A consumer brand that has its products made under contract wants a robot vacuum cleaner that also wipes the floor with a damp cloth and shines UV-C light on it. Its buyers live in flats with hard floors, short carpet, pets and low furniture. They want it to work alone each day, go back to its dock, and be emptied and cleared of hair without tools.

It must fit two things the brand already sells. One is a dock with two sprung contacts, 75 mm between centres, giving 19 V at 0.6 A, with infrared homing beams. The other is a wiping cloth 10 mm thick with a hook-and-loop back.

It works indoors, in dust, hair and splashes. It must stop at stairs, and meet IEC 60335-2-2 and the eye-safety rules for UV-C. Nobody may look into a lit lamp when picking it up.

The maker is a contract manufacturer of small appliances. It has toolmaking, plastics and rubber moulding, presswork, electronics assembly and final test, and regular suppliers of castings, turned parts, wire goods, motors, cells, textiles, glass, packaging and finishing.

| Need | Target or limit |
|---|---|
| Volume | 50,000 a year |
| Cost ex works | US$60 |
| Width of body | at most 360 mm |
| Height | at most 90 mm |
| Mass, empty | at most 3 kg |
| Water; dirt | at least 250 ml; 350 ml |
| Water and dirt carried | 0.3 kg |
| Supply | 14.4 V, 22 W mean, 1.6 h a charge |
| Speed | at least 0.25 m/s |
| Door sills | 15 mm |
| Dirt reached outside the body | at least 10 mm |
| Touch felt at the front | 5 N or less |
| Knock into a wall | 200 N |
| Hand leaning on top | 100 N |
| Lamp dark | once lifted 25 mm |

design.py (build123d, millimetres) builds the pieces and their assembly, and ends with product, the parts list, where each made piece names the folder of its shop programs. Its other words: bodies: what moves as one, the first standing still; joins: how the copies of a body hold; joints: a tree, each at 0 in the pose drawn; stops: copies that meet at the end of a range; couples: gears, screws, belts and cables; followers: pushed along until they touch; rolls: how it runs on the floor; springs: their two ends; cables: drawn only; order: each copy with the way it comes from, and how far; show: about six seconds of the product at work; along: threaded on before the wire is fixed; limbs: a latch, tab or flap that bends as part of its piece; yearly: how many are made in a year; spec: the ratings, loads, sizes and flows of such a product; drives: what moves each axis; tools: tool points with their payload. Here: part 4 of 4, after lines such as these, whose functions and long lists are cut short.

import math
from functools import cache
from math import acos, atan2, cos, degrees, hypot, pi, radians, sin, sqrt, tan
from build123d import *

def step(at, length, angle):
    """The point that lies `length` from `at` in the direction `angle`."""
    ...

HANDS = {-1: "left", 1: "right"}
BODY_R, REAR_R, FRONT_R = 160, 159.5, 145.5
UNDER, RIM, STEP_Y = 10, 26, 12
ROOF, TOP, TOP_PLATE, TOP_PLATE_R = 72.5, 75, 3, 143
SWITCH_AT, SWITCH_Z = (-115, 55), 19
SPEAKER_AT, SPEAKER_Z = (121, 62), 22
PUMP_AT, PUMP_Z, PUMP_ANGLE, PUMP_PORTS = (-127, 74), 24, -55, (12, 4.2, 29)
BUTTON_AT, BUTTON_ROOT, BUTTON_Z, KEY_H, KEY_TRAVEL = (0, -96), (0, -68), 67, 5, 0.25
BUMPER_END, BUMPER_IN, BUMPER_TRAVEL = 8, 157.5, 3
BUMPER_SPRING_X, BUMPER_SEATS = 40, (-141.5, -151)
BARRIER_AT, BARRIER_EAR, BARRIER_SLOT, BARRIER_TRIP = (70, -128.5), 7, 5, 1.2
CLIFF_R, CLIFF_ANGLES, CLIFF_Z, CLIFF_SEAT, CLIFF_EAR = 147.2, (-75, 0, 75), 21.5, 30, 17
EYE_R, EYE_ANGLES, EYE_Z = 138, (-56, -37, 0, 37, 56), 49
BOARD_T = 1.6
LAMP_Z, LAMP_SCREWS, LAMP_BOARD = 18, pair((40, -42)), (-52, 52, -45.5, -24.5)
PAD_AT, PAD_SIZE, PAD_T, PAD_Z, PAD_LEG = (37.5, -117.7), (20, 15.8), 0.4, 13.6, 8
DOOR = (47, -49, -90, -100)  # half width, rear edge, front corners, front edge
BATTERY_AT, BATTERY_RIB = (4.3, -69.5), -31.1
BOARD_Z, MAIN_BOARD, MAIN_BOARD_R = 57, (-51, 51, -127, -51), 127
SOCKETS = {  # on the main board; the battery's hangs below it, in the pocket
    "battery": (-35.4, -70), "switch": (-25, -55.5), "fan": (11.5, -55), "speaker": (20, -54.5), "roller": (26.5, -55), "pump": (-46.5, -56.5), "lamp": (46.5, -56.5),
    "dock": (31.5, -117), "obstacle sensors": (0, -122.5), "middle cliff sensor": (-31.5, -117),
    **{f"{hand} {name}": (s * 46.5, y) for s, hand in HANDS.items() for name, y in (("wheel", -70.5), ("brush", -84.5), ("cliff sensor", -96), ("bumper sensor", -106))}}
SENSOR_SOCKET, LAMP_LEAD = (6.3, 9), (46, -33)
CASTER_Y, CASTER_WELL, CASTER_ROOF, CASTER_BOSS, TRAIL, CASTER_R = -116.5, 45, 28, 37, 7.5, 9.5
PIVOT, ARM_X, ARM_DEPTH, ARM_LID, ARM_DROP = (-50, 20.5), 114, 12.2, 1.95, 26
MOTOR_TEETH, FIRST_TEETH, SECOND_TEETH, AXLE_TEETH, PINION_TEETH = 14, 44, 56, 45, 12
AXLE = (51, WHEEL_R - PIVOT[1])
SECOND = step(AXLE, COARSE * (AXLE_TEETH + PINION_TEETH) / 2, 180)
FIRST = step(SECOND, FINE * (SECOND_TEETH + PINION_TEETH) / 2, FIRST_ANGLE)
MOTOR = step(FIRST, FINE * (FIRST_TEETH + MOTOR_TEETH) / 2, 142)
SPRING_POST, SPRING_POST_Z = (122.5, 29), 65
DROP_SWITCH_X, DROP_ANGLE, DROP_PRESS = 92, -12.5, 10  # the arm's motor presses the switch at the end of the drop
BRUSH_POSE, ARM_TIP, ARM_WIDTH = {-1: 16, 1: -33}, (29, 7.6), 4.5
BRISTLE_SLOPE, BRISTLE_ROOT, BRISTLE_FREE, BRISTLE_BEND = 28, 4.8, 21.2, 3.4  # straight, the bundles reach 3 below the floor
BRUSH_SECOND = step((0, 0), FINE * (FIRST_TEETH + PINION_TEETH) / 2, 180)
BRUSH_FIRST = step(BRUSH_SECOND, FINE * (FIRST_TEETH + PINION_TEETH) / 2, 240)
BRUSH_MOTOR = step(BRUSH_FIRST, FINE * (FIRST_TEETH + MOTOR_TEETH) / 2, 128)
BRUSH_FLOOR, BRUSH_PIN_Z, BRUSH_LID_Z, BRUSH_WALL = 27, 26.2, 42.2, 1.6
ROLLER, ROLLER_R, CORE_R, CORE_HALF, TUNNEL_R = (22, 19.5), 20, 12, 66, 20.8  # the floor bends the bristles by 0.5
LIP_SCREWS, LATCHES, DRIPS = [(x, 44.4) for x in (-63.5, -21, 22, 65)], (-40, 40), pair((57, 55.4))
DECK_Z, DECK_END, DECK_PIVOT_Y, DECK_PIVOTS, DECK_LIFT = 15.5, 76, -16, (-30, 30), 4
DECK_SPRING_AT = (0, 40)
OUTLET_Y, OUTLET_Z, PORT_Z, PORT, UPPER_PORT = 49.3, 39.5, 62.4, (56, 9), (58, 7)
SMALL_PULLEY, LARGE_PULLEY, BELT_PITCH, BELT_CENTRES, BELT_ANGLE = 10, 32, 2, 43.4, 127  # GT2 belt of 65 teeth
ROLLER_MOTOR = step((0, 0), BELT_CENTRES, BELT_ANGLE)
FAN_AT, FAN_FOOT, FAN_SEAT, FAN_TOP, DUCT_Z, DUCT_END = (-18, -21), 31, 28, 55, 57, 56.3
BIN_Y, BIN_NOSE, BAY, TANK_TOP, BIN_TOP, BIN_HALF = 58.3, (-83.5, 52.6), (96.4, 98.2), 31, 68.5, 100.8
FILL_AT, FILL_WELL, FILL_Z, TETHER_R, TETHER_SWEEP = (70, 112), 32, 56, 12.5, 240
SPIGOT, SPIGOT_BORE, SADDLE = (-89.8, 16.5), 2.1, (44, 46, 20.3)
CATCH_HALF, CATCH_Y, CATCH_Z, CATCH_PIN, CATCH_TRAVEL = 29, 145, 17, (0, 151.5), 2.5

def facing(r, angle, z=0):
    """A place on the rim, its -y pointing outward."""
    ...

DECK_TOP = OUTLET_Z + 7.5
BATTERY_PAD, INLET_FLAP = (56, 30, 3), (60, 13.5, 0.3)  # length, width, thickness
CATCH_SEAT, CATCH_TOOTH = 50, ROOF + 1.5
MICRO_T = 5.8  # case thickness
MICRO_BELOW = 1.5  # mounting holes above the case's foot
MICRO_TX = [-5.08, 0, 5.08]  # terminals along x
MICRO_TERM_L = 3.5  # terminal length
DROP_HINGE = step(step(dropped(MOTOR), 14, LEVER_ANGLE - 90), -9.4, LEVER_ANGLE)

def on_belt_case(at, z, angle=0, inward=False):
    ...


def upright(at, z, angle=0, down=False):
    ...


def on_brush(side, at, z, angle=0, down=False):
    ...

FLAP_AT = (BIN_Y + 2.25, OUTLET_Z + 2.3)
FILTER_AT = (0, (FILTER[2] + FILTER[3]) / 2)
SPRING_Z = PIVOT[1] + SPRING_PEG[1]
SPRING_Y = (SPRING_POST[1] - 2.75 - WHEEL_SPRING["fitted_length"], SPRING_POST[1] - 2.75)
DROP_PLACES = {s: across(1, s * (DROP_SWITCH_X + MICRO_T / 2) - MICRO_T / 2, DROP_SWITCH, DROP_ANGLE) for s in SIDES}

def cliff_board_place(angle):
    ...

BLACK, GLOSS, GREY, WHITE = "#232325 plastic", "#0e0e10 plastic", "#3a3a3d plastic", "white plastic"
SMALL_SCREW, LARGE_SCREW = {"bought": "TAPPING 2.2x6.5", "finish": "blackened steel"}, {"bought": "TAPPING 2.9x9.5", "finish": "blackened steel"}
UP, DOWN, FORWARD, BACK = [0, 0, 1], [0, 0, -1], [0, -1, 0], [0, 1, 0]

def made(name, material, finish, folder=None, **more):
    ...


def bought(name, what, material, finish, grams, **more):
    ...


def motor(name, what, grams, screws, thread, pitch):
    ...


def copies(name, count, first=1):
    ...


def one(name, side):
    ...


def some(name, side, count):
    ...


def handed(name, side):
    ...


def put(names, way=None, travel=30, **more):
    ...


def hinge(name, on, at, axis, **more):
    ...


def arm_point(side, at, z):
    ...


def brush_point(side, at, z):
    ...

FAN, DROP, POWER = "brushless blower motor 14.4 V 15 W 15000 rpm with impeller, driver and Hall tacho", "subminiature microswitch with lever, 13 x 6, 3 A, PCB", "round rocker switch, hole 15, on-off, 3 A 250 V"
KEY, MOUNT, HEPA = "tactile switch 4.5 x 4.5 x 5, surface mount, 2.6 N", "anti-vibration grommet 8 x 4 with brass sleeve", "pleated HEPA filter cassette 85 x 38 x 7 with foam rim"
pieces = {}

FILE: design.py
for entry in [
    *[made(n, "PC-ABS V0", BLACK) for n in ("Chassis", "Top shell", "Battery door")],
    *[made(n, "ABS", BLACK) for n in ("Left wheel plate", "Right wheel plate", "Deck", "Belt case", "Belt cover", "Guard", "Lip bar", "Fan duct", "Bumper strip", "Drive cap", "Idle cap", "Cliff housing", "Sensor hood")],
    made("Tank", "ABS", BLACK, set=True), *[made(n, "ABS", BLACK) for n in ("Dust box", "Bin lid", "Water intake")], *[made(n, "PA6", WHITE) for n in ("Left brush case", "Right brush case", "Left brush lid", "Right brush lid")],
    *[made(n, "ABS", GLOSS) for n in ("Left gear case", "Right gear case", "Left gear lid", "Right gear lid", "Wheel hub", "Caster body", "Roller half")],
    made("Bumper", "ABS", GREY), made("Catch", "ABS", GREY), made("Filter frame", "ABS", "grey plastic"), made("Side brush", "PP", GLOSS),
    made("Top plate", "acrylic", GLOSS), made("Window band", "PC", GLOSS), made("Cliff window", "PC", GREY), made("Button", "PC", "grey plastic"),
    *[made(n, "acetal (POM)", WHITE) for n in ("First gear", "Axle gear", "Brush gear", "Caster bush", "Pivot clamp")],
    *[made(n, "acetal (POM)", BLACK) for n in ("Large pulley", "Small pulley", "Caster roller", "Bearing cap")],
    made("Brush first gear", "acetal (POM)", WHITE, "first_gear"), made("Brush second gear", "acetal (POM)", WHITE, "first_gear"),
    made("Socket clamp", "acetal (POM)", WHITE, "pivot_clamp"), made("Second gear", "PA6", WHITE), made("Weight plate", "mild steel S235", "zinc steel"),
    *[made(n, "brass C360", "brass", "motor_pinion") for n in ("Wheel pinion", "Brush pinion")],
    made("Charging pad", "brass C260", "#38383b"),  # plated with black nickel
    *[made(n, "cold-heading steel C10C", "nickel") for n in ("Wheel axle", "Drive shaft", "Caster stem")],
    *[made(n, "spring steel", "steel") for n in ("Wheel spring", "Bumper spring", "Deck spring", "Catch spring")],
    made("Tyre", "TPE", "#303032 rubber"), *[made(n, "rubber EPDM", "black rubber") for n in ("Buffer", "Floor lip", "Roller blade", "Inlet flap", "Water socket")],
    made("Tank plug", "silicone", "grey rubber"),
    *[made(n, "foam", "dark grey foam") for n in ("Port gasket", "Port seal", "Duct seal", "Fan ring", "Battery pad", "Filter sponge", "Lid gasket", "Filler seal")],
    made("Main board", "FR4", "green"), made("UV-C lamp board", "FR4", "white", "lamp_board"),
    made("Cliff sensor board", "FR4", "green", "sensor_board"), made("Obstacle sensor board", "FR4", "green", "sensor_board"),
    motor("Wheel motor", "brushed DC motor 365, 14.4 V, 6000 rpm, 0.006 N m, with Hall encoder and suppression capacitors", 62, 8, 2.5, 0.45),
    motor("Roller motor", "brushed DC motor 385, 14.4 V, 4800 rpm, 0.012 N m, with suppression capacitors", 75, 8, 2.5, 0.45),
    motor("Brush motor", "brushed DC motor 320, 14.4 V, 7500 rpm, 0.0012 N m, with suppression capacitors", 28, 8.5, 2, 0.4),
    bought("Fan", FAN, "PBT", "black plastic", 55), bought("Fan impeller", FAN, "PBT", WHITE, 10),
    bought("Fan mount", MOUNT, "rubber", "black rubber", 0.2), bought("Fan sleeve", MOUNT, "brass", "brass", 0.25),
    bought("Battery pack", "lithium-ion battery pack 14.4 V 2.6 Ah, 4 x 18650, with protection board and thermistor", "lithium-ion cells", "blue plastic", 200),
    bought("Pump", "micro diaphragm pump 12 V 1 W with suppression capacitor", "steel", "zinc steel", 18), bought("Speaker", "voice speaker 28 mm, 8 ohm, 0.5 W", "steel", "zinc steel", 6),
    bought("Light barrier", "slotted photo interrupter 5 mm with ear and lead", "PC", "black plastic", 1),
    bought("Drop switch", DROP, "pbt", "black plastic", 0.45), bought("Drop switch lever", DROP, "stainless steel 301", "stainless steel", 0.1),
    bought("Drop switch terminals", DROP, "brass", "silver-plated", 0.066),
    bought("Start key", KEY, "pbt", "black plastic", 0.1), bought("Start key plunger", KEY, "pbt", "black plastic", 0.03),
    bought("Power switch", POWER, "pa6", "black plastic", 2.5), bought("Power rocker", POWER, "pc", "black plastic", 0.6),
    bought("Quartz window", "quartz glass 100 x 13 x 1", "glass", "clear", 2.9), *[bought(n, "EPDM cross-slit valve 6 mm, opens at 1.5 kPa", "rubber EPDM", "black rubber", 0.04) for n in ("Tank valve", "Air valve")],
    bought("HEPA filter", HEPA, "paper", WHITE, 6), bought("HEPA rim", HEPA, "foam", "dark grey foam", 0.15),
    bought("Belt", "timing belt GT2 2 mm pitch, 6 wide, endless, 130 long, 65 teeth", "rubber", "black rubber", 1, flexible=True),
    *[bought(n, f"sintered bronze bush {size}", "sintered bronze SINT-A50, oil-soaked", "bronze", g) for n, size, g in (("Axle bush", "5 x 9 x 10", 2.9), ("Drive bush", "5 x 9 x 8", 2.3), ("Roller bush", "3 x 6 x 6", 0.8))],
    bought("Felt ring", "felt washer 6 x 10.5 x 1", "felt", "grey felt", 0.05),
    bought("Bristles", "nylon bristle bundle 26 long", "nylon", GREY, 0.1, flexible=True), bought("Bristle row", "nylon strip brush 118 x 11", "nylon", GLOSS, 1.5),
    *[{n: {"bought": f"ISO2338 {size}"}} for n, size in (("Gear pin", "2x14"), ("Second gear pin", "2x16"), ("Brush gear pin", "2x16"))],
    *[bought(f"{n} pin", f"knurled pin 3 x {length}", "steel", "steel", round(0.055 * length, 1)) for n, length in (("Pivot", 28), ("Caster", 24), ("Roller", 16), ("Catch", 50))],
    # thread-forming screws for plastics; each holds by the friction of the thread that it forms
    *[{f"{n} screw": SMALL_SCREW} for n in ("Button", "Strip", "Barrier", "Cliff", "Socket", "Door", "Board", "Lamp", "Plate", "Lid", "Clamp", "Belt case", "Belt cover", "Lip", "Duct")],
    *[{f"{n} screw": LARGE_SCREW} for n in ("Body", "Spring", "Brush drive")], {"Sensor screw": SMALL_SCREW | {"bought": "TAPPING 2.2x9.5"}},
    *[{f"{n} screw": LARGE_SCREW | {"bought": "TAPPING 2.9x16"}} for n in ("Weight", "Fan")], {"Spring washer": {"bought": "ISO7089 M3"}},
    *[{f"{n} motor screw": {"bought": f"ISO7045 {size}"}} for n, size in (("Wheel", "M2.5x5"), ("Roller", "M2.5x5"), ("Brush", "M2x4"))],  # with a nylon locking patch
    {"Wheel screw": {"bought": "ISO7045 M2x4"}}, {"Wheel washer": {"bought": "ISO7089 M2"}},  # the same screw as at the brush motors
]:
    pieces |= entry

bodies = {
    "frame": ["Chassis-1"],
    "bumper": ["Bumper-1", "Window band-1", "Buffer-1", "Bumper strip-1", *copies("Strip screw", 8)],
    "caster": ["Caster body-1", "Caster stem-1", "Caster pin-1"], "caster roller": ["Caster roller-1"],
    "deck": ["Deck-1", "Belt case-1", "Belt cover-1", "Roller motor-1", "Belt-1", "Drive bush-1", "Bearing cap-1", "Roller bush-1", "Guard-1", "Floor lip-1", "Lip bar-1", "Port gasket-1",
             *copies("Belt case screw", 3), *copies("Belt cover screw", 2), *copies("Roller motor screw", 2), *copies("Lip screw", 4)],
    "roller": ["Drive shaft-1", "Large pulley-1", "Drive cap-1", "Idle cap-1", "Roller pin-1", "Roller blade-1", *copies("Roller half", 2), *copies("Bristle row", 2)],
    "roller rotor": ["Roller motor shaft-1", "Small pulley-1"], "fan": ["Fan impeller-1"], "power rocker": ["Power rocker-1"], "key": ["Start key plunger-1"],
    "bin": ["Tank-1", "Water intake-1", "Dust box-1", "Bin lid-1", "Lid gasket-1", "Filler seal-1", "Tank plug-1", "Air valve-1", "Inlet flap-1", "Filter frame-1", "Filter sponge-1", "HEPA filter-1", "HEPA rim-1", "Port seal-2", "Tank valve-1", "Catch pin-1"], "catch": ["Catch-1"],
}
X, Z = [1, 0, 0], UP
joints = [
    {"name": "bumper", "type": "slide", "on": "frame", "moves": "bumper", "at": [0, -BODY_R, RIM], "axis": BACK, "range": [0, BUMPER_TRAVEL]},
    hinge("caster", "frame", (0, CASTER_Y, CASTER_ROOF), Z), hinge("caster roller", "caster", (0, CASTER_Y + TRAIL, CASTER_R), X),
    hinge("deck", "frame", (0, DECK_PIVOT_Y, DECK_Z), X, range=[0, DECK_LIFT]), hinge("roller", "deck", (0, *ROLLER), X),
    hinge("roller rotor", "deck", (DECK_END, ROLLER[0] + ROLLER_MOTOR[0], ROLLER[1] + ROLLER_MOTOR[1]), X), hinge("fan", "frame", (*FAN_AT, 40), Z),
    hinge("power rocker", "frame", (*SWITCH_AT, SWITCH_Z), [-1, 0, 0], range=[0, 20], holds_by=["Power rocker-1", "Power switch-1"]),
    {"name": "key", "type": "slide", "on": "frame", "moves": "key", "at": [*BUTTON_AT, BOARD_Z + BOARD_T + 2], "axis": DOWN, "range": [0, KEY_TRAVEL]},
    {"name": "bin", "type": "slide", "on": "frame", "moves": "bin", "at": [0, BIN_Y, TANK_TOP], "axis": BACK, "range": [0, 115], "comes_out": True, "after": {"catch": CATCH_TRAVEL}},
    {"name": "catch", "type": "slide", "on": "bin", "moves": "catch", "at": [*CATCH_PIN, TANK_TOP], "axis": DOWN, "range": [0, CATCH_TRAVEL]},
]
joins = [  # "glue" under the top plate, the window band and the foams is adhesive tape
    ["Top plate-1", "Top shell-1", "glue"], ["Window band-1", "Bumper-1", "glue"], ["Buffer-1", "Bumper-1", "glue"], ["Quartz window-1", "Chassis-1", "glue"],
    ["Battery pad-1", "Chassis-1", "glue"], ["Speaker-1", "Chassis-1", "glue"], ["Pump-1", "Chassis-1", "glue"], ["Power switch-1", "Chassis-1", "snap"],
    *[[n, "Chassis-1", "glue"] for n in copies("Charging pad", 2)], *[[f"Cliff {n}-{k}", f"Cliff housing-{k}", "glue"] for n in ("sensor board", "window") for k in (1, 2, 3)],
    ["Start key-1", "Main board-1", "solder"], ["Caster bush-1", "Chassis-1", "press"], ["Caster stem-1", "Caster body-1", "press"], ["Caster pin-1", "Caster body-1", "press"],
    ["Drive bush-1", "Belt case-1", "press"], ["Large pulley-1", "Drive shaft-1", "press"], ["Small pulley-1", "Roller motor shaft-1", "press"],
    *[[half, cap, "glue"] for half in copies("Roller half", 2) for cap in ("Drive cap-1", "Idle cap-1")], *[[f"Bristle row-{k}", f"Roller half-{k}", "glue"] for k in (1, 2)],
    ["Roller pin-1", "Idle cap-1", "press"], ["Roller bush-1", "Bearing cap-1", "press"], ["Guard-1", "Deck-1", "snap"],
    ["Port gasket-1", "Deck-1", "glue"], ["Port seal-1", "Fan duct-1", "glue"], ["Duct seal-1", "Top shell-1", "glue"], ["Fan ring-1", "Fan-1", "glue"],
    ["Tank-1", "Dust box-1", "weld"], ["Bin lid-1", "Dust box-1", "snap"], ["Tank plug-1", "Dust box-1", "press"], ["Inlet flap-1", "Dust box-1", "glue"], ["Catch pin-1", "Tank-1", "press"],
    ["Tank valve-1", "Tank-1", "glue"], ["Water intake-1", "Tank-1", "glue"], ["Port seal-2", "Filter frame-1", "glue"], ["HEPA rim-1", "Filter frame-1", "press"], ["Filter sponge-1", "Filter frame-1", "press"], ["Air valve-1", "Tank plug-1", "press"],
    ["Lid gasket-1", "Bin lid-1", "glue"], ["Filler seal-1", "Bin lid-1", "glue"],
]
stops = [
    {"joint": "bumper", "at": 0, "between": ["Bumper strip-1", "Chassis-1"]}, {"joint": "bumper", "at": BUMPER_TRAVEL, "between": ["Bumper-1", "Chassis-1"]},
    {"joint": "deck", "at": 0, "between": ["Deck-1", "Chassis-1"]}, {"joint": "deck", "at": DECK_LIFT, "between": ["Deck-1", "Fan duct-1"]},
    *[{"joint": "key", "at": at, "between": ["Start key plunger-1", "Start key-1"]} for at in (0, KEY_TRAVEL)],
    {"joint": "bin", "at": 0, "between": ["Tank-1", "Chassis-1"]},
    {"joint": "catch", "at": 0, "between": ["Catch-1", "Tank-1"]}, {"joint": "catch", "at": CATCH_TRAVEL, "between": ["Catch-1", "Tank-1"]},
]
couples = [{"follows": "roller rotor", "drive": "roller", "between": ["Small pulley-1", "Large pulley-1"], "belt": "Belt-1"}]
followers = [{"joint": "key", "between": ["Start key plunger-1", "button"], "toward": -1}]
springs = [{"copy": "Catch spring-1", "from": ["bin", [*CATCH_PIN, TANK_TOP]], "to": ["catch", [*CATCH_PIN, CATCH_SEAT]]},
           {"copy": "Deck spring-1", "from": ["deck", [*DECK_SPRING_AT, DECK_TOP]], "to": ["frame", [*DECK_SPRING_AT, DUCT_Z]]}]
drives = [
    {"joint": "roller", "by": ["Roller motor-1", "Roller motor shaft-1"], "rated": 0.035, "peak": 0.12, "speed": 7800},
    {"joint": "fan", "by": ["Fan-1", "Fan impeller-1"], "rated": 0.006, "peak": 0.012, "speed": 90000},
]
modules = []

for s, hand in HANDS.items():
    arm, wheel, brush, out, inward = f"{hand} arm", f"{hand} wheel", f"{hand} brush", [s, 0, 0], [-s, 0, 0]
    case, lid, plate = handed("gear case", s), handed("gear lid", s), handed("wheel plate", s)
    pins = [one("Gear pin", s), one("Second gear pin", s)]
    bodies |= {
        arm: [case, lid, one("Wheel motor", s), one("Axle bush", s), *some("Lid screw", s, 3), *some("Wheel motor screw", s, 2), *pins],
        wheel: [one(n, s) for n in ("Tyre", "Wheel hub", "Wheel axle", "Axle gear", "Wheel washer", "Wheel screw")],
        f"{wheel} second gear": [one("Second gear", s)], f"{wheel} first gear": [one("First gear", s)], f"{wheel} rotor": [one("Wheel motor shaft", s), one("Wheel pinion", s)],
        f"{hand} drop switch": [one("Drop switch lever", s)],
        brush: [one("Side brush", s), one("Brush gear", s), one("Felt ring", s), *some("Bristles", s, 3)],
        f"{brush} second gear": [one("Brush second gear", s)], f"{brush} first gear": [one("Brush first gear", s)], f"{brush} rotor": [one("Brush motor shaft", s), one("Brush pinion", s)],
    }
    joints += [
        hinge(arm, "frame", arm_point(s, (0, 0), 0), [-1, 0, 0], range=[0, ARM_DROP], lifted=True), hinge(wheel, arm, arm_point(s, AXLE, -10), X),
        *[hinge(f"{wheel} {n}", arm, arm_point(s, at, 5), X) for n, at in (("second gear", SECOND), ("first gear", FIRST), ("rotor", MOTOR))],
        hinge(f"{hand} drop switch", "frame", (s * (DROP_SWITCH_X + MICRO_T / 2), *DROP_HINGE), [-1, 0, 0], range=[0, DROP_PRESS + 0.5]),
        hinge(brush, "frame", brush_point(s, (0, 0), BRUSH_FLOOR), Z),
        *[hinge(f"{brush} {n}", "frame", brush_point(s, at, 36), Z) for n, at in (("second gear", BRUSH_SECOND), ("first gear", BRUSH_FIRST), ("rotor", BRUSH_MOTOR))],
    ]
    for name, gears, last, second in ((wheel, ("Axle gear", "Second gear", "First gear", "Wheel pinion"), AXLE_TEETH, SECOND_TEETH),
                                      (brush, ("Brush gear", "Brush second gear", "Brush first gear", "Brush pinion"), FIRST_TEETH, FIRST_TEETH)):
        chain, ratios = (name, f"{name} second gear", f"{name} first gear", f"{name} rotor"), (last / PINION_TEETH, second / PINION_TEETH, FIRST_TEETH / MOTOR_TEETH)
        couples += [{"follows": chain[k + 1], "drive": chain[k], "ratio": -ratios[k], "between": [one(gears[k + 1], s), one(gears[k], s)]} for k in range(3)]
    followers += [{"joint": f"{hand} drop switch", "between": [one("Drop switch lever", s), one("Wheel motor", s)], "toward": -1}]
    stops += [{"joint": arm, "at": 0, "between": [case, "Top shell-1"]}, {"joint": arm, "at": ARM_DROP, "between": [case, plate]}]
    springs += [{"copy": one("Wheel spring", s), "from": [arm, [s * SPRING_POST[0], SPRING_Y[0], SPRING_Z]], "to": ["frame", [s * SPRING_POST[0], SPRING_Y[1], SPRING_Z]]},
                {"copy": one("Bumper spring", s), "from": ["bumper", [s * BUMPER_SPRING_X, BUMPER_SEATS[1], RIM]], "to": ["frame", [s * BUMPER_SPRING_X, BUMPER_SEATS[0], RIM]]}]
    drives += [{"joint": wheel, "by": [one("Wheel motor", s), one("Wheel motor shaft", s)], "rated": 0.2, "peak": 0.5, "speed": 530},
               {"joint": brush, "by": [one("Brush motor", s), one("Brush motor shaft", s)], "rated": 0.03, "peak": 0.08, "speed": 900}]
    joins += [*[[n, case, "press"] for n in (one("Axle bush", s), *pins)], *[[n, handed("brush case", s), "press"] for n in some("Brush gear pin", s, 2)],
              *[[one(a, s), one(b, s), "press"] for a, b in (("Axle gear", "Wheel axle"), ("Wheel hub", "Wheel axle"), ("Wheel pinion", "Wheel motor shaft"), ("Brush pinion", "Brush motor shaft"))],
              [one("Pivot pin", s), plate, "press"], [one("Drop switch", s), plate, "press"], [one("Tyre", s), one("Wheel hub", s), "overmould"], [one("Side brush", s), one("Brush gear", s), "snap"], *[[one("Side brush", s), n, "overmould"] for n in some("Bristles", s, 3)]]
    modules += [
        {"group": f"{hand} axle", "steps": [put(one("Wheel axle", s)), put(one("Axle gear", s), inward)]},
        {"group": wheel, "steps": [put(one("Wheel hub", s)), put(one("Tyre", s), in_place="poured")]},
        {"group": arm, "steps": [
            put(case), put(one("Axle bush", s), out, 25), put(pins, out, 20), put([one("Wheel motor", s), one("Wheel motor shaft", s)], inward),
            put(some("Wheel motor screw", s, 2), out, 20), put(one("Wheel pinion", s), out, 20), put(one("First gear", s), out, 20), put(f"@{hand} axle", out, 40), put(one("Second gear", s), out, 20),
            put(lid, out, 10), put(some("Lid screw", s, 3), out, 10), put(f"@{wheel}", inward), put(one("Wheel washer", s), inward, 10), put(one("Wheel screw", s), inward, 10)]},
        {"group": f"{wheel} module", "steps": [
            put(plate), put([one(f"Drop switch{n}", s) for n in ("", " lever", " terminals")], path=[[-s * 6, 0, 0], [0, 0, 20]]), put(f"@{arm}", UP, 60), put(one("Pivot pin", s), out, 35)]},
        {"group": f"{brush} lid", "steps": [put(handed("brush lid", s)), put([one("Brush motor", s), one("Brush motor shaft", s)], UP), put(some("Brush motor screw", s, 2), DOWN, 15), put(one("Brush pinion", s), DOWN, 15)]},
        {"group": f"{brush} drive", "steps": [put(handed("brush case", s)), put(some("Brush gear pin", s, 2), UP), put(one("Brush gear", s), UP), put(one("Brush second gear", s), UP), put(one("Brush first gear", s), UP), put(f"@{brush} lid", UP)]},
        {"group": brush, "steps": [put(one("Side brush", s)), *[put(n, [cos(radians(a)) * cos(radians(BRISTLE_SLOPE)), sin(radians(a)) * cos(radians(BRISTLE_SLOPE)), -sin(radians(BRISTLE_SLOPE))], 10)
                                                                 for n, a in zip(some("Bristles", s, 3), range(BRUSH_POSE[s], BRUSH_POSE[s] + 360, 120))]]},
    ]

modules += [
    *[{"group": f"cliff sensor {k}", "steps": [put(f"Cliff housing-{k}"), put(f"Cliff window-{k}", DOWN, 5), put(f"Cliff sensor board-{k}", UP, 12)]} for k in (1, 2, 3)],
    {"group": "caster", "steps": [put("Caster body-1"), put("Caster roller-1", DOWN), put("Caster pin-1", X, 35)]},
    # the endless belt is not wound: it is slipped on with the motor slid inward, and the motor is then drawn back and screwed tight
    {"group": "deck", "steps": [
        put("Belt case-1"), put("Drive bush-1", X, 20), put(["Roller motor-1", "Roller motor shaft-1"], [-1, 0, 0]), put(copies("Roller motor screw", 2), X, 20),
        put("Large pulley-1", X, 20), put("Drive shaft-1", X), put("Small pulley-1", X, 20), put("Belt-1", in_place="wound"), put("Belt cover-1", X, 10), put(copies("Belt cover screw", 2), X, 10),
        put("Deck-1", path=[[-10, 0, 0], [0, 0, -70]]), put(copies("Belt case screw", 3), X, 20), put("Port gasket-1", BACK, 15)]},
    {"group": "bearing cap", "steps": [put("Bearing cap-1"), put("Roller bush-1", X, 10)]},
    {"group": "roller", "steps": [
        put("Roller half-2"), put("Roller blade-1", [0, -sin(radians(40)), cos(radians(40))], 10), put("Roller half-1", [0, -sin(radians(40)), cos(radians(40))], 10), put("Drive cap-1", X, 10), put("Idle cap-1", [-1, 0, 0], 10),
        put("Bristle row-1", [0, -sin(radians(40)), cos(radians(40))], 10), put("Bristle row-2", [0, sin(radians(40)), -cos(radians(40))], 10), put("Roller pin-1", [-1, 0, 0], 10), put("@bearing cap", [-1, 0, 0], 15)]},
    {"group": "guard", "steps": [put("Guard-1"), put("Floor lip-1", UP), put("Lip bar-1", UP), put(copies("Lip screw", 4), DOWN, 10)]},
    {"group": "fan", "steps": [put(["Fan-1", "Fan impeller-1"]), put(copies("Fan mount", 2), DOWN, 10), put(copies("Fan sleeve", 2), UP, 30), put("Fan ring-1", UP, 10)]},
    {"group": "top", "steps": [
        put("Top shell-1"), put("Button-1", DOWN), put("Button screw-1", DOWN), put("Duct seal-1", DOWN), put("Fan duct-1", DOWN), put(copies("Duct screw", 3), DOWN), put("Port seal-1", path=[[0, 1, 0], [0, 0, -50]]),
        put(copies("Sensor hood", 5), DOWN), put(copies("Obstacle sensor board", 5), DOWN), put(copies("Sensor screw", 5), DOWN), put("Top plate-1", UP, 10)]},
    {"group": "bumper", "steps": [put("Bumper-1"), put("Window band-1", FORWARD, 170), put("Buffer-1", FORWARD, 170)]},
    {"group": "main board", "steps": [put("Main board-1"), put(["Start key-1", "Start key plunger-1"], UP, 10)]},
    {"group": "catch", "steps": [put("Catch-1"), put("Catch spring-1", FORWARD, 15)]},
    {"group": "filter", "steps": [put("Filter frame-1"), put(["HEPA filter-1", "HEPA rim-1"], DOWN, 15), put("Filter sponge-1", DOWN, 10), put("Port seal-2", FORWARD, 10)]},
    {"group": "tank", "steps": [put("Tank-1"), put("Tank valve-1", path=[[0, 2, 0], [0, 0, 25]]), put("Water intake-1", path=[[0, 1, 0], [0, 0, 25]])]},
    {"group": "lid", "steps": [put("Bin lid-1"), put(["Lid gasket-1", "Filler seal-1"], DOWN, 20)]},
    {"group": "plug", "steps": [put("Tank plug-1"), put("Air valve-1", DOWN, 10)]},
    {"group": "bin", "steps": [
        put("Dust box-1"), put("@tank", DOWN, 10), put("Inlet flap-1", path=[[0, 4, 0], [0, 0, 40]]), put("@filter", UP), put("@plug", UP, 25), put("@lid", UP, 20)]},
]
order = [
    *modules, put("Chassis-1"),
    put(copies("Charging pad", 2), DOWN, 20), put("Caster bush-1", DOWN, 40), put("@caster", DOWN, 40), put("Caster stem-1", UP, 50),
    put("Quartz window-1", UP, 60), put("UV-C lamp board-1", UP, 60), put(copies("Lamp screw", 2), UP, 60),
    put(["Power switch-1", "Power rocker-1"], DOWN, 40), put(["Speaker-1", "Pump-1", "Water socket-1"], UP, 50), put("Socket clamp-1", UP, 50), put("Socket screw-1", UP, 50),
    *[put(f"@cliff sensor {k}", UP, 50) for k in (1, 2, 3)], put(copies("Cliff screw", 3), UP), put(copies("Light barrier", 2), UP), put(copies("Barrier screw", 2), UP),
    *[move for s, hand in HANDS.items() for move in (
        put(f"@{hand} wheel module", DOWN, 80, turn={"at": [0, -75, 14], "axis": X, "angle": -9}), put(some("Plate screw", s, 4), DOWN),  # it is swung in from below, nose first
        put(one("Wheel spring", s), UP, 15), put(one("Spring washer", s), UP, 15), put(one("Spring screw", s), UP, 15), put(f"@{hand} brush drive", UP, 60), put(some("Brush drive screw", s, 3), UP))],
    put("@deck", UP, 70), put(copies("Pivot clamp", 2), UP, 60), put(copies("Clamp screw", 2), UP, 60), put("@fan", UP, 50), put(copies("Fan screw", 2), UP, 50),
    put("Weight plate-1", UP), put("Weight plate-2", UP), put(copies("Weight screw", 2), UP),
    put("@main board", UP, 20), put(copies("Board screw", 6), UP, 20), put("Deck spring-1", UP, 20), put("@top", UP, 60), put(copies("Body screw", 8), DOWN, 60),
    put(copies("Bumper spring", 2), FORWARD, 20), put("@bumper", FORWARD, 180), put("Bumper strip-1", DOWN), put(copies("Strip screw", 8), DOWN, 20),
    put("Battery pad-1", DOWN, 50), put("Battery pack-1", DOWN, 50),
    put("Battery door-1", path=[[0, -4, -1.5], [0, 0, -20]], turn={"at": [0, DOOR[1], UNDER + 0.5], "axis": X, "angle": 20}), put(copies("Door screw", 2), DOWN, 20),
    put("@roller", path=[[-5.3, 0, 0], [0, 0, -50]]), put("@guard", DOWN),
    *[move for s, hand in HANDS.items() for move in (put(one("Felt ring", s), DOWN), put(f"@{hand} brush", DOWN))],
    put("@bin", BACK, 120), put("@catch", path=[[0, 0, -CATCH_TRAVEL], [0, 20, 0]]), put("Catch pin-1", DOWN, 50),
]

def directions(points):
    """At each point, the direction of the arc through it and its neighbours."""
    chords = [b - a for a, b in zip(points, points[1:])]
    runs = [(a / a.length ** 2 + b / b.length ** 2).normalized() for a, b in zip(chords, chords[1:])]
    end = lambda chord, run: chord.normalized() * 2 * chord.normalized().dot(run) - run
    return [end(chords[0], runs[0]), *runs, end(chords[-1], runs[-1])]


def cable(d, colour, *way):
    """A wire or tube through points (x, y, z) of the frame, or (x, y, z, body)."""
    points = [Vector(*p[:3]) for p in way]
    return {"d": d, "finish": colour, "through": [[p[3] if len(p) > 3 else "frame", [round(v, 1) for v in at], [round(v, 2) for v in run]] for p, at, run in zip(way, points, directions(points))]}


def lead(d, colours, *way, ends=()):
    """Wires that run side by side from a plug; they may part to their terminals at the `ends`."""
    points, side, wires = [Vector(*p[:3]) for p in way], Vector(0.8, 0.6, 0), [[] for _ in colours]
    for p, at, run in zip(way, points, directions(points)):
        side = (side - run * side.dot(run)).normalized()
        for k, wire in enumerate(wires):
            u, v = step((0, 0), d / 2 / sin(pi / len(wires)), 360 * k / len(wires))
            wire.append((*(at + side * u + run.cross(side) * v), *p[3:]))
    return [cable(d, f"{colour} plastic", *wire, *ends[k:k + 1]) for k, (colour, wire) in enumerate(zip(colours, wires))]


def terminals(place, *spots, body="frame"):
    return [(*(place * Location(at)).position, body) for at in spots]


def plug(name, dx=0, dy=0):
    return SOCKETS[name][0] + dx, SOCKETS[name][1] + dy, BOARD_Z + BOARD_T + (4.5 if "sensor" in name or name == "speaker" else 6.5)


def sensor_plug(place, out=0):
    return tuple((place * Location((SENSOR_SOCKET[0], SENSOR_SOCKET[1] + out, BOARD_T + 1.4))).position)


def pump_port(k):
    reach, pitch, z = PUMP_PORTS
    return tuple((upright(PUMP_AT, PUMP_Z, PUMP_ANGLE) * Location((reach, k * pitch, z))).position)


def on_side(s, *way):
    return [(s * p[0], *p[1:]) for p in way]


# Rails
#   14.4 V (12 to 16.8): battery pack, slow fuse of 3 A, power switch; 1.5 A running, 2.3 A at full suction; 4.8 A if every motor stalls, which the controller ends at once.
#   The switch cuts every drive.
#   3.3 V: step-down converter AP63203 on the main board, 0.4 A: controller, gyro, Wi-Fi, amplifier, encoders and infrared sensors.
#   19 V, 0.6 A from the dock: charging pads, socket "dock", charger CN3795 (0.6 A, 16.7 V, trickle for a flat pack), which starts by itself and feeds the pack ahead of the switch.
#   The dock feeds the 3.3 V converter too, so the controller always watches the pack's thermistor, and can stop the charger.
# Loads and inputs, each with the socket of its lead
#   wheel motors: a bridge DRV8870 each, limited to 0.6 A (0.5 N m); their Hall encoders and the drop switches go to the controller: "left wheel", "right wheel"
#   roller motor, 1.5 A peak: MOSFET with shunt and diode: "roller"; brush motors, 0.4 A peak: the same: "left brush", "right brush"
#   fan, 1.1 A: its own driver, with speed input and tacho: "fan"; pump, 0.1 A: MOSFET and diode: "pump"; speaker: amplifier PAM8302: "speaker"
#   UV-C lamp, 0.12 A: fed through the break contacts of both drop switches, so that a hanging wheel forces its circuit open; MOSFET: "lamp"
#   3 cliff and 5 obstacle sensors: pulsed emitters; each receiver has a steady pull-up and an analogue input, read lit and dark: the "cliff sensor" sockets, "obstacle sensors"
#   2 light barriers of the bumper: emitters at 21 mA, each behind 100 ohm on the main board; digital inputs: the "bumper sensor" sockets; 2 receivers of 38 kHz for dock and remote control: on the main board, behind the window band
PAIR, SIGNAL, FAN_CORES, HOSE = ("red", "black"), ("red", "black", "yellow"), ("red", "black", "blue", "yellow"), "white silicone hose"
eyes, cliffs = {a: facing(EYE_R, a, EYE_Z) for a in EYE_ANGLES}, {a: cliff_board_place(a) for a in CLIFF_ANGLES}
cables = [
    # the battery's lead lies in a loop, so that it can be unplugged with the pack out
    *lead(1.5, SIGNAL, (BATTERY_AT[0] - 35.3, -64, 45), (-35.5, -63.5, 38), (-35.5, -63.5, 24), (-35.5, -69.5, 16.5), (-35.5, -75.5, 24), (-35.5, -74, 38), (*SOCKETS["battery"], BOARD_Z - 7)),
    *lead(1.5, ("red", "orange"), plug("switch"), (-27, -53.5, 68.5), (-40, -42, 67), (-50, -15, 60), (-66, 22, 52), (-78, 41, 44), (-90, 45.5, 38), (-103, 47.5, 42),
          ends=terminals(upright(SWITCH_AT, SWITCH_Z), (0, -3.5, 19), (0, 3.5, 19))),
    *lead(1, PAIR, plug("pump"), (-52, -42, 67), (-58, -15, 66), (-72, 20, 64), (-90, 44, 63), (-117, 50, 60), (-132, 58, 47),
          ends=terminals(upright(PUMP_AT, PUMP_Z, PUMP_ANGLE), (-2, -9.6, 11), (2, -9.6, 11))),
    *lead(1, PAIR, plug("lamp"), (46.5, -46, 62), (46, -40, 42), ends=terminals(upright(LAMP_LEAD, LAMP_Z + BOARD_T), (0, -2.1, 0), (0, 2.1, 0))),
    *lead(1.1, FAN_CORES, plug("fan"), (13, -44, 61), (12, -37, 44), (4, -29.5, 34), (FAN_AT[0] + 12.4, FAN_AT[1] - 4, 33.5)),
    *lead(1.3, PAIR, plug("roller"), (28, -42, 65), (25, -27, 57), (26, -12, 54),
          ends=terminals(on_belt_case(ROLLER_MOTOR, 0, BELT_ANGLE + 90), (9.1, 0, -40.8), (-9.1, 0, -40.8), body="deck")),
    *lead(0.8, PAIR, plug("speaker"), (19, -35, 66), (20, -10, 63), (30, 12, 58), (55, 28, 55), (85, 44, 54), (108, 51, 46),
          ends=terminals(upright(SPEAKER_AT, SPEAKER_Z), (-8, -4, 3.3), (-4, -8, 3.3))),
    cable(1.4, "red plastic", plug("dock", 1), (35, -129, 63), (38, -137, 47), (42, -131, 31), (PAD_AT[0] + 10.6, PAD_AT[1] + 1.6, PAD_Z + PAD_LEG)),
    cable(1.4, "black plastic", plug("dock", -1), (29, -130, 62), (26, -137, 46), (14, -134, 35), (-15, -132, 34), (-38, -126, 31), (-PAD_AT[0] - 10.6, PAD_AT[1] + 1.6, PAD_Z + PAD_LEG)),
    *lead(0.7, SIGNAL, plug("middle cliff sensor"), (-29, -126, 62), (-22, -132, 54), (-16, -137, 45.5), (-4, -139, 44), sensor_plug(cliffs[0], 4), sensor_plug(cliffs[0])),
    # the obstacle sensors of the top shell share one plug; each lead is long enough to hold the shell 80 above its seat while it is plugged
    *lead(0.7, SIGNAL, plug("obstacle sensors"), (0, -118, 68.5), (-4, -110, 69.5), (-13, -107, 69.5), (-21, -114, 69.5), (-23, -124, 69.5), (-18, -130.5, 66), (-9, -130.5, 63), (2, -130.5, 62),
          (15, -132, 62), (21, -132, 57), (16, -128.5, 53.5), (9.5, -126, 52), sensor_plug(eyes[0])),
    cable(3, HOSE, (SPIGOT[0], 42.5, SPIGOT[1]), (-88.5, 34, 25), (-87.5, 36, 38), (-91, 45.5, 47), (-102, 47, 51), (-115, 51, 53), pump_port(-1)),
    cable(3, HOSE, pump_port(1), (-108, 54.5, 52), (-94, 49.5, 44), (-74, 49.5, 39), (-59.5, 54.5, 30), (*DRIPS[0], DECK_Z + 4)),
    cable(3, HOSE, pump_port(0), (-109, 51, 56), (-92, 46.5, 56), (-68, 47, 48), (-50, 54.5, 34), (-33, 55.3, 28.3), (0, 54.5, 27.5), (44, 55.3, 29), (53.5, 55.3, 26.5), (*DRIPS[1], DECK_Z + 4)),
]
for s, hand in HANDS.items():
    cables += [
        *lead(1, (*FAN_CORES, "green"), plug(f"{hand} wheel", 0, 3), *on_side(s, (56, -60, 65), (57, -49, 58), (64, -48, 51), (ARM_X - 39.6, -53.4, 50.3, f"{hand} arm"))),
        # common, make and break contact of the drop switch: pins 6, 8 and 7 of the wheel's plug
        *lead(0.8, ("blue", "grey", "white"), plug(f"{hand} wheel", 0, -5), *on_side(s, (57, -70, 62), (62, -64, 50), (68, -58, 37), (76, -49, 24), (86, -44, 17)),
              ends=terminals(DROP_PLACES[s], *[(x, -MICRO_BELOW - MICRO_TERM_L, MICRO_T / 2) for x in MICRO_TX])),
        *lead(0.9, PAIR, plug(f"{hand} brush"), *on_side(s, (52, -83, 68), (58, -78, 68.5)), ends=terminals(on_brush(s, BRUSH_MOTOR, BRUSH_LID_Z + BRUSH_WALL, 90), (-8, 0, 21), (8, 0, 21))),
        *lead(0.7, SIGNAL, plug(f"{hand} cliff sensor"), *on_side(s, (62, -100, 68), (85, -91, 64), (102, -70, 64), (117, -61.5, 60), (128, -60, 57.5), (137, -54, 53.5)), sensor_plug(cliffs[s * 75], 6), sensor_plug(cliffs[s * 75])),
        *lead(0.7, SIGNAL, plug("obstacle sensors", s * 7.5), *on_side(s, (13, -124, 66.5), (26, -129, 66), (45, -127, 67), (66, -118, 67), (70, -106, 63), (82, -98, 57), (88, -82, 52), (95, -69, 52)),
              sensor_plug(eyes[s * 56], 5), sensor_plug(eyes[s * 56])),
        *lead(0.7, SIGNAL, plug("obstacle sensors", s * 3.75), *on_side(s, (8, -127, 67), (20, -134, 69.5), (40, -133, 65), (56, -128, 58), (64, -120, 53.5), (64.5, -107, 53), (70, -99.5, 52)),
              sensor_plug(eyes[s * 37], 2.5), sensor_plug(eyes[s * 37])),
        *lead(0.7, SIGNAL, plug(f"{hand} bumper sensor"), *on_side(s, (51, -119, 62), (54, -126, 44), (BARRIER_AT[0] - BARRIER_SLOT / 2 - 4.2, BARRIER_AT[1], RIM + 2))),
    ]

product = {
    "name": "Robot vacuum cleaner with mop and UV-C lamp",
    "yearly": 50000,
    "pieces": pieces, "bodies": bodies, "joins": joins, "joints": joints, "stops": stops, "couples": couples, "followers": followers,
    "springs": springs, "drives": drives, "cables": cables, "order": order,
    "limbs": [{"name": "button", "of": "Button-1", "box": [[-9, BUTTON_AT[1] - 9, BOARD_Z], [9, BUTTON_ROOT[1] - 5, TOP + TOP_PLATE + 1]], "at": [0, BUTTON_ROOT[1] - 5, BUTTON_Z - 0.6], "axis": X, "range": [0, 0.8]},
              {"name": "flap", "of": "Inlet flap-1", "box": [[-31, -3.5, -1], [31, 8, 2]], "at": [0, FLAP_AT[0] + INLET_FLAP[2] / 2, FLAP_AT[1] + 3.5], "axis": X, "range": [0, 70]}],  # the air opens it
    "rolls": {"along": FORWARD, "wheels": [["left wheel", "Tyre-1"], ["right wheel", "Tyre-2"], ["caster roller", "Caster roller-1"]]},
    "show": [
        {"move": {"button": 0.8}, "seconds": 0.3}, {"move": {"button": 0}, "light": True, "seconds": 0.3},
        {"move": {"fan": -1440, "flap": 70}, "seconds": 0.4},
        {"move": {"roll": 400, "left brush": 1080, "right brush": -1080, "roller": 2880, "fan": -8640}, "seconds": 2.2, "steady": True},
        {"move": {"bumper": BUMPER_TRAVEL, "deck": DECK_LIFT}, "seconds": 0.3},
        {"move": {"roll": 250, "bumper": 0, "deck": 0, "caster": 180, "left brush": 1440, "right brush": -1440, "roller": 3960, "fan": -11520}, "seconds": 1}, {"move": {"flap": 0}, "seconds": 0.2},
        {"move": {"catch": CATCH_TRAVEL}, "seconds": 0.3}, {"move": {"bin": 90}, "seconds": 1}, {"move": {"bin": 0}, "seconds": 0.8}, {"move": {"catch": 0}, "seconds": 0.2},
    ],
    "tools": [{"on": "Tank-1", "at": [0, 98, 22], "payload_kg": 0.3}],  # water and dirt
    "spec": {"size": [2 * BODY_R, None, TOP + TOP_PLATE], "grams": 2500, "volts": 14.4, "watts": 22, "run_hours": 1.6,
             "flows": [{"of": "water", "in": [*FILL_AT, 45], "out": [SPIGOT[0], BIN_NOSE[1] - 4, SPIGOT[1]], "bore": 1.5},
                       {"of": "air", "in": [0, 5, 12], "out": [0, 80, 41], "open": {"flap": 70}, "bore": 6},  # from the floor to the dust box
                       {"of": "air", "in": [*FILTER_AT, PORT_Z], "out": [FAN_AT[0] - 18, FAN_AT[1] + 22, 46], "bore": 6}],  # from behind the filters to the fan's outlet
             "loads": [{"on": "Bumper-1", "newtons": 200, "way": BACK, "at": [0, -BODY_R, 31]},  # into a wall at full speed
                       {"on": "Top plate-1", "newtons": 100, "way": DOWN, "at": [0, 0, TOP + TOP_PLATE]}]},  # a hand leans on it
}
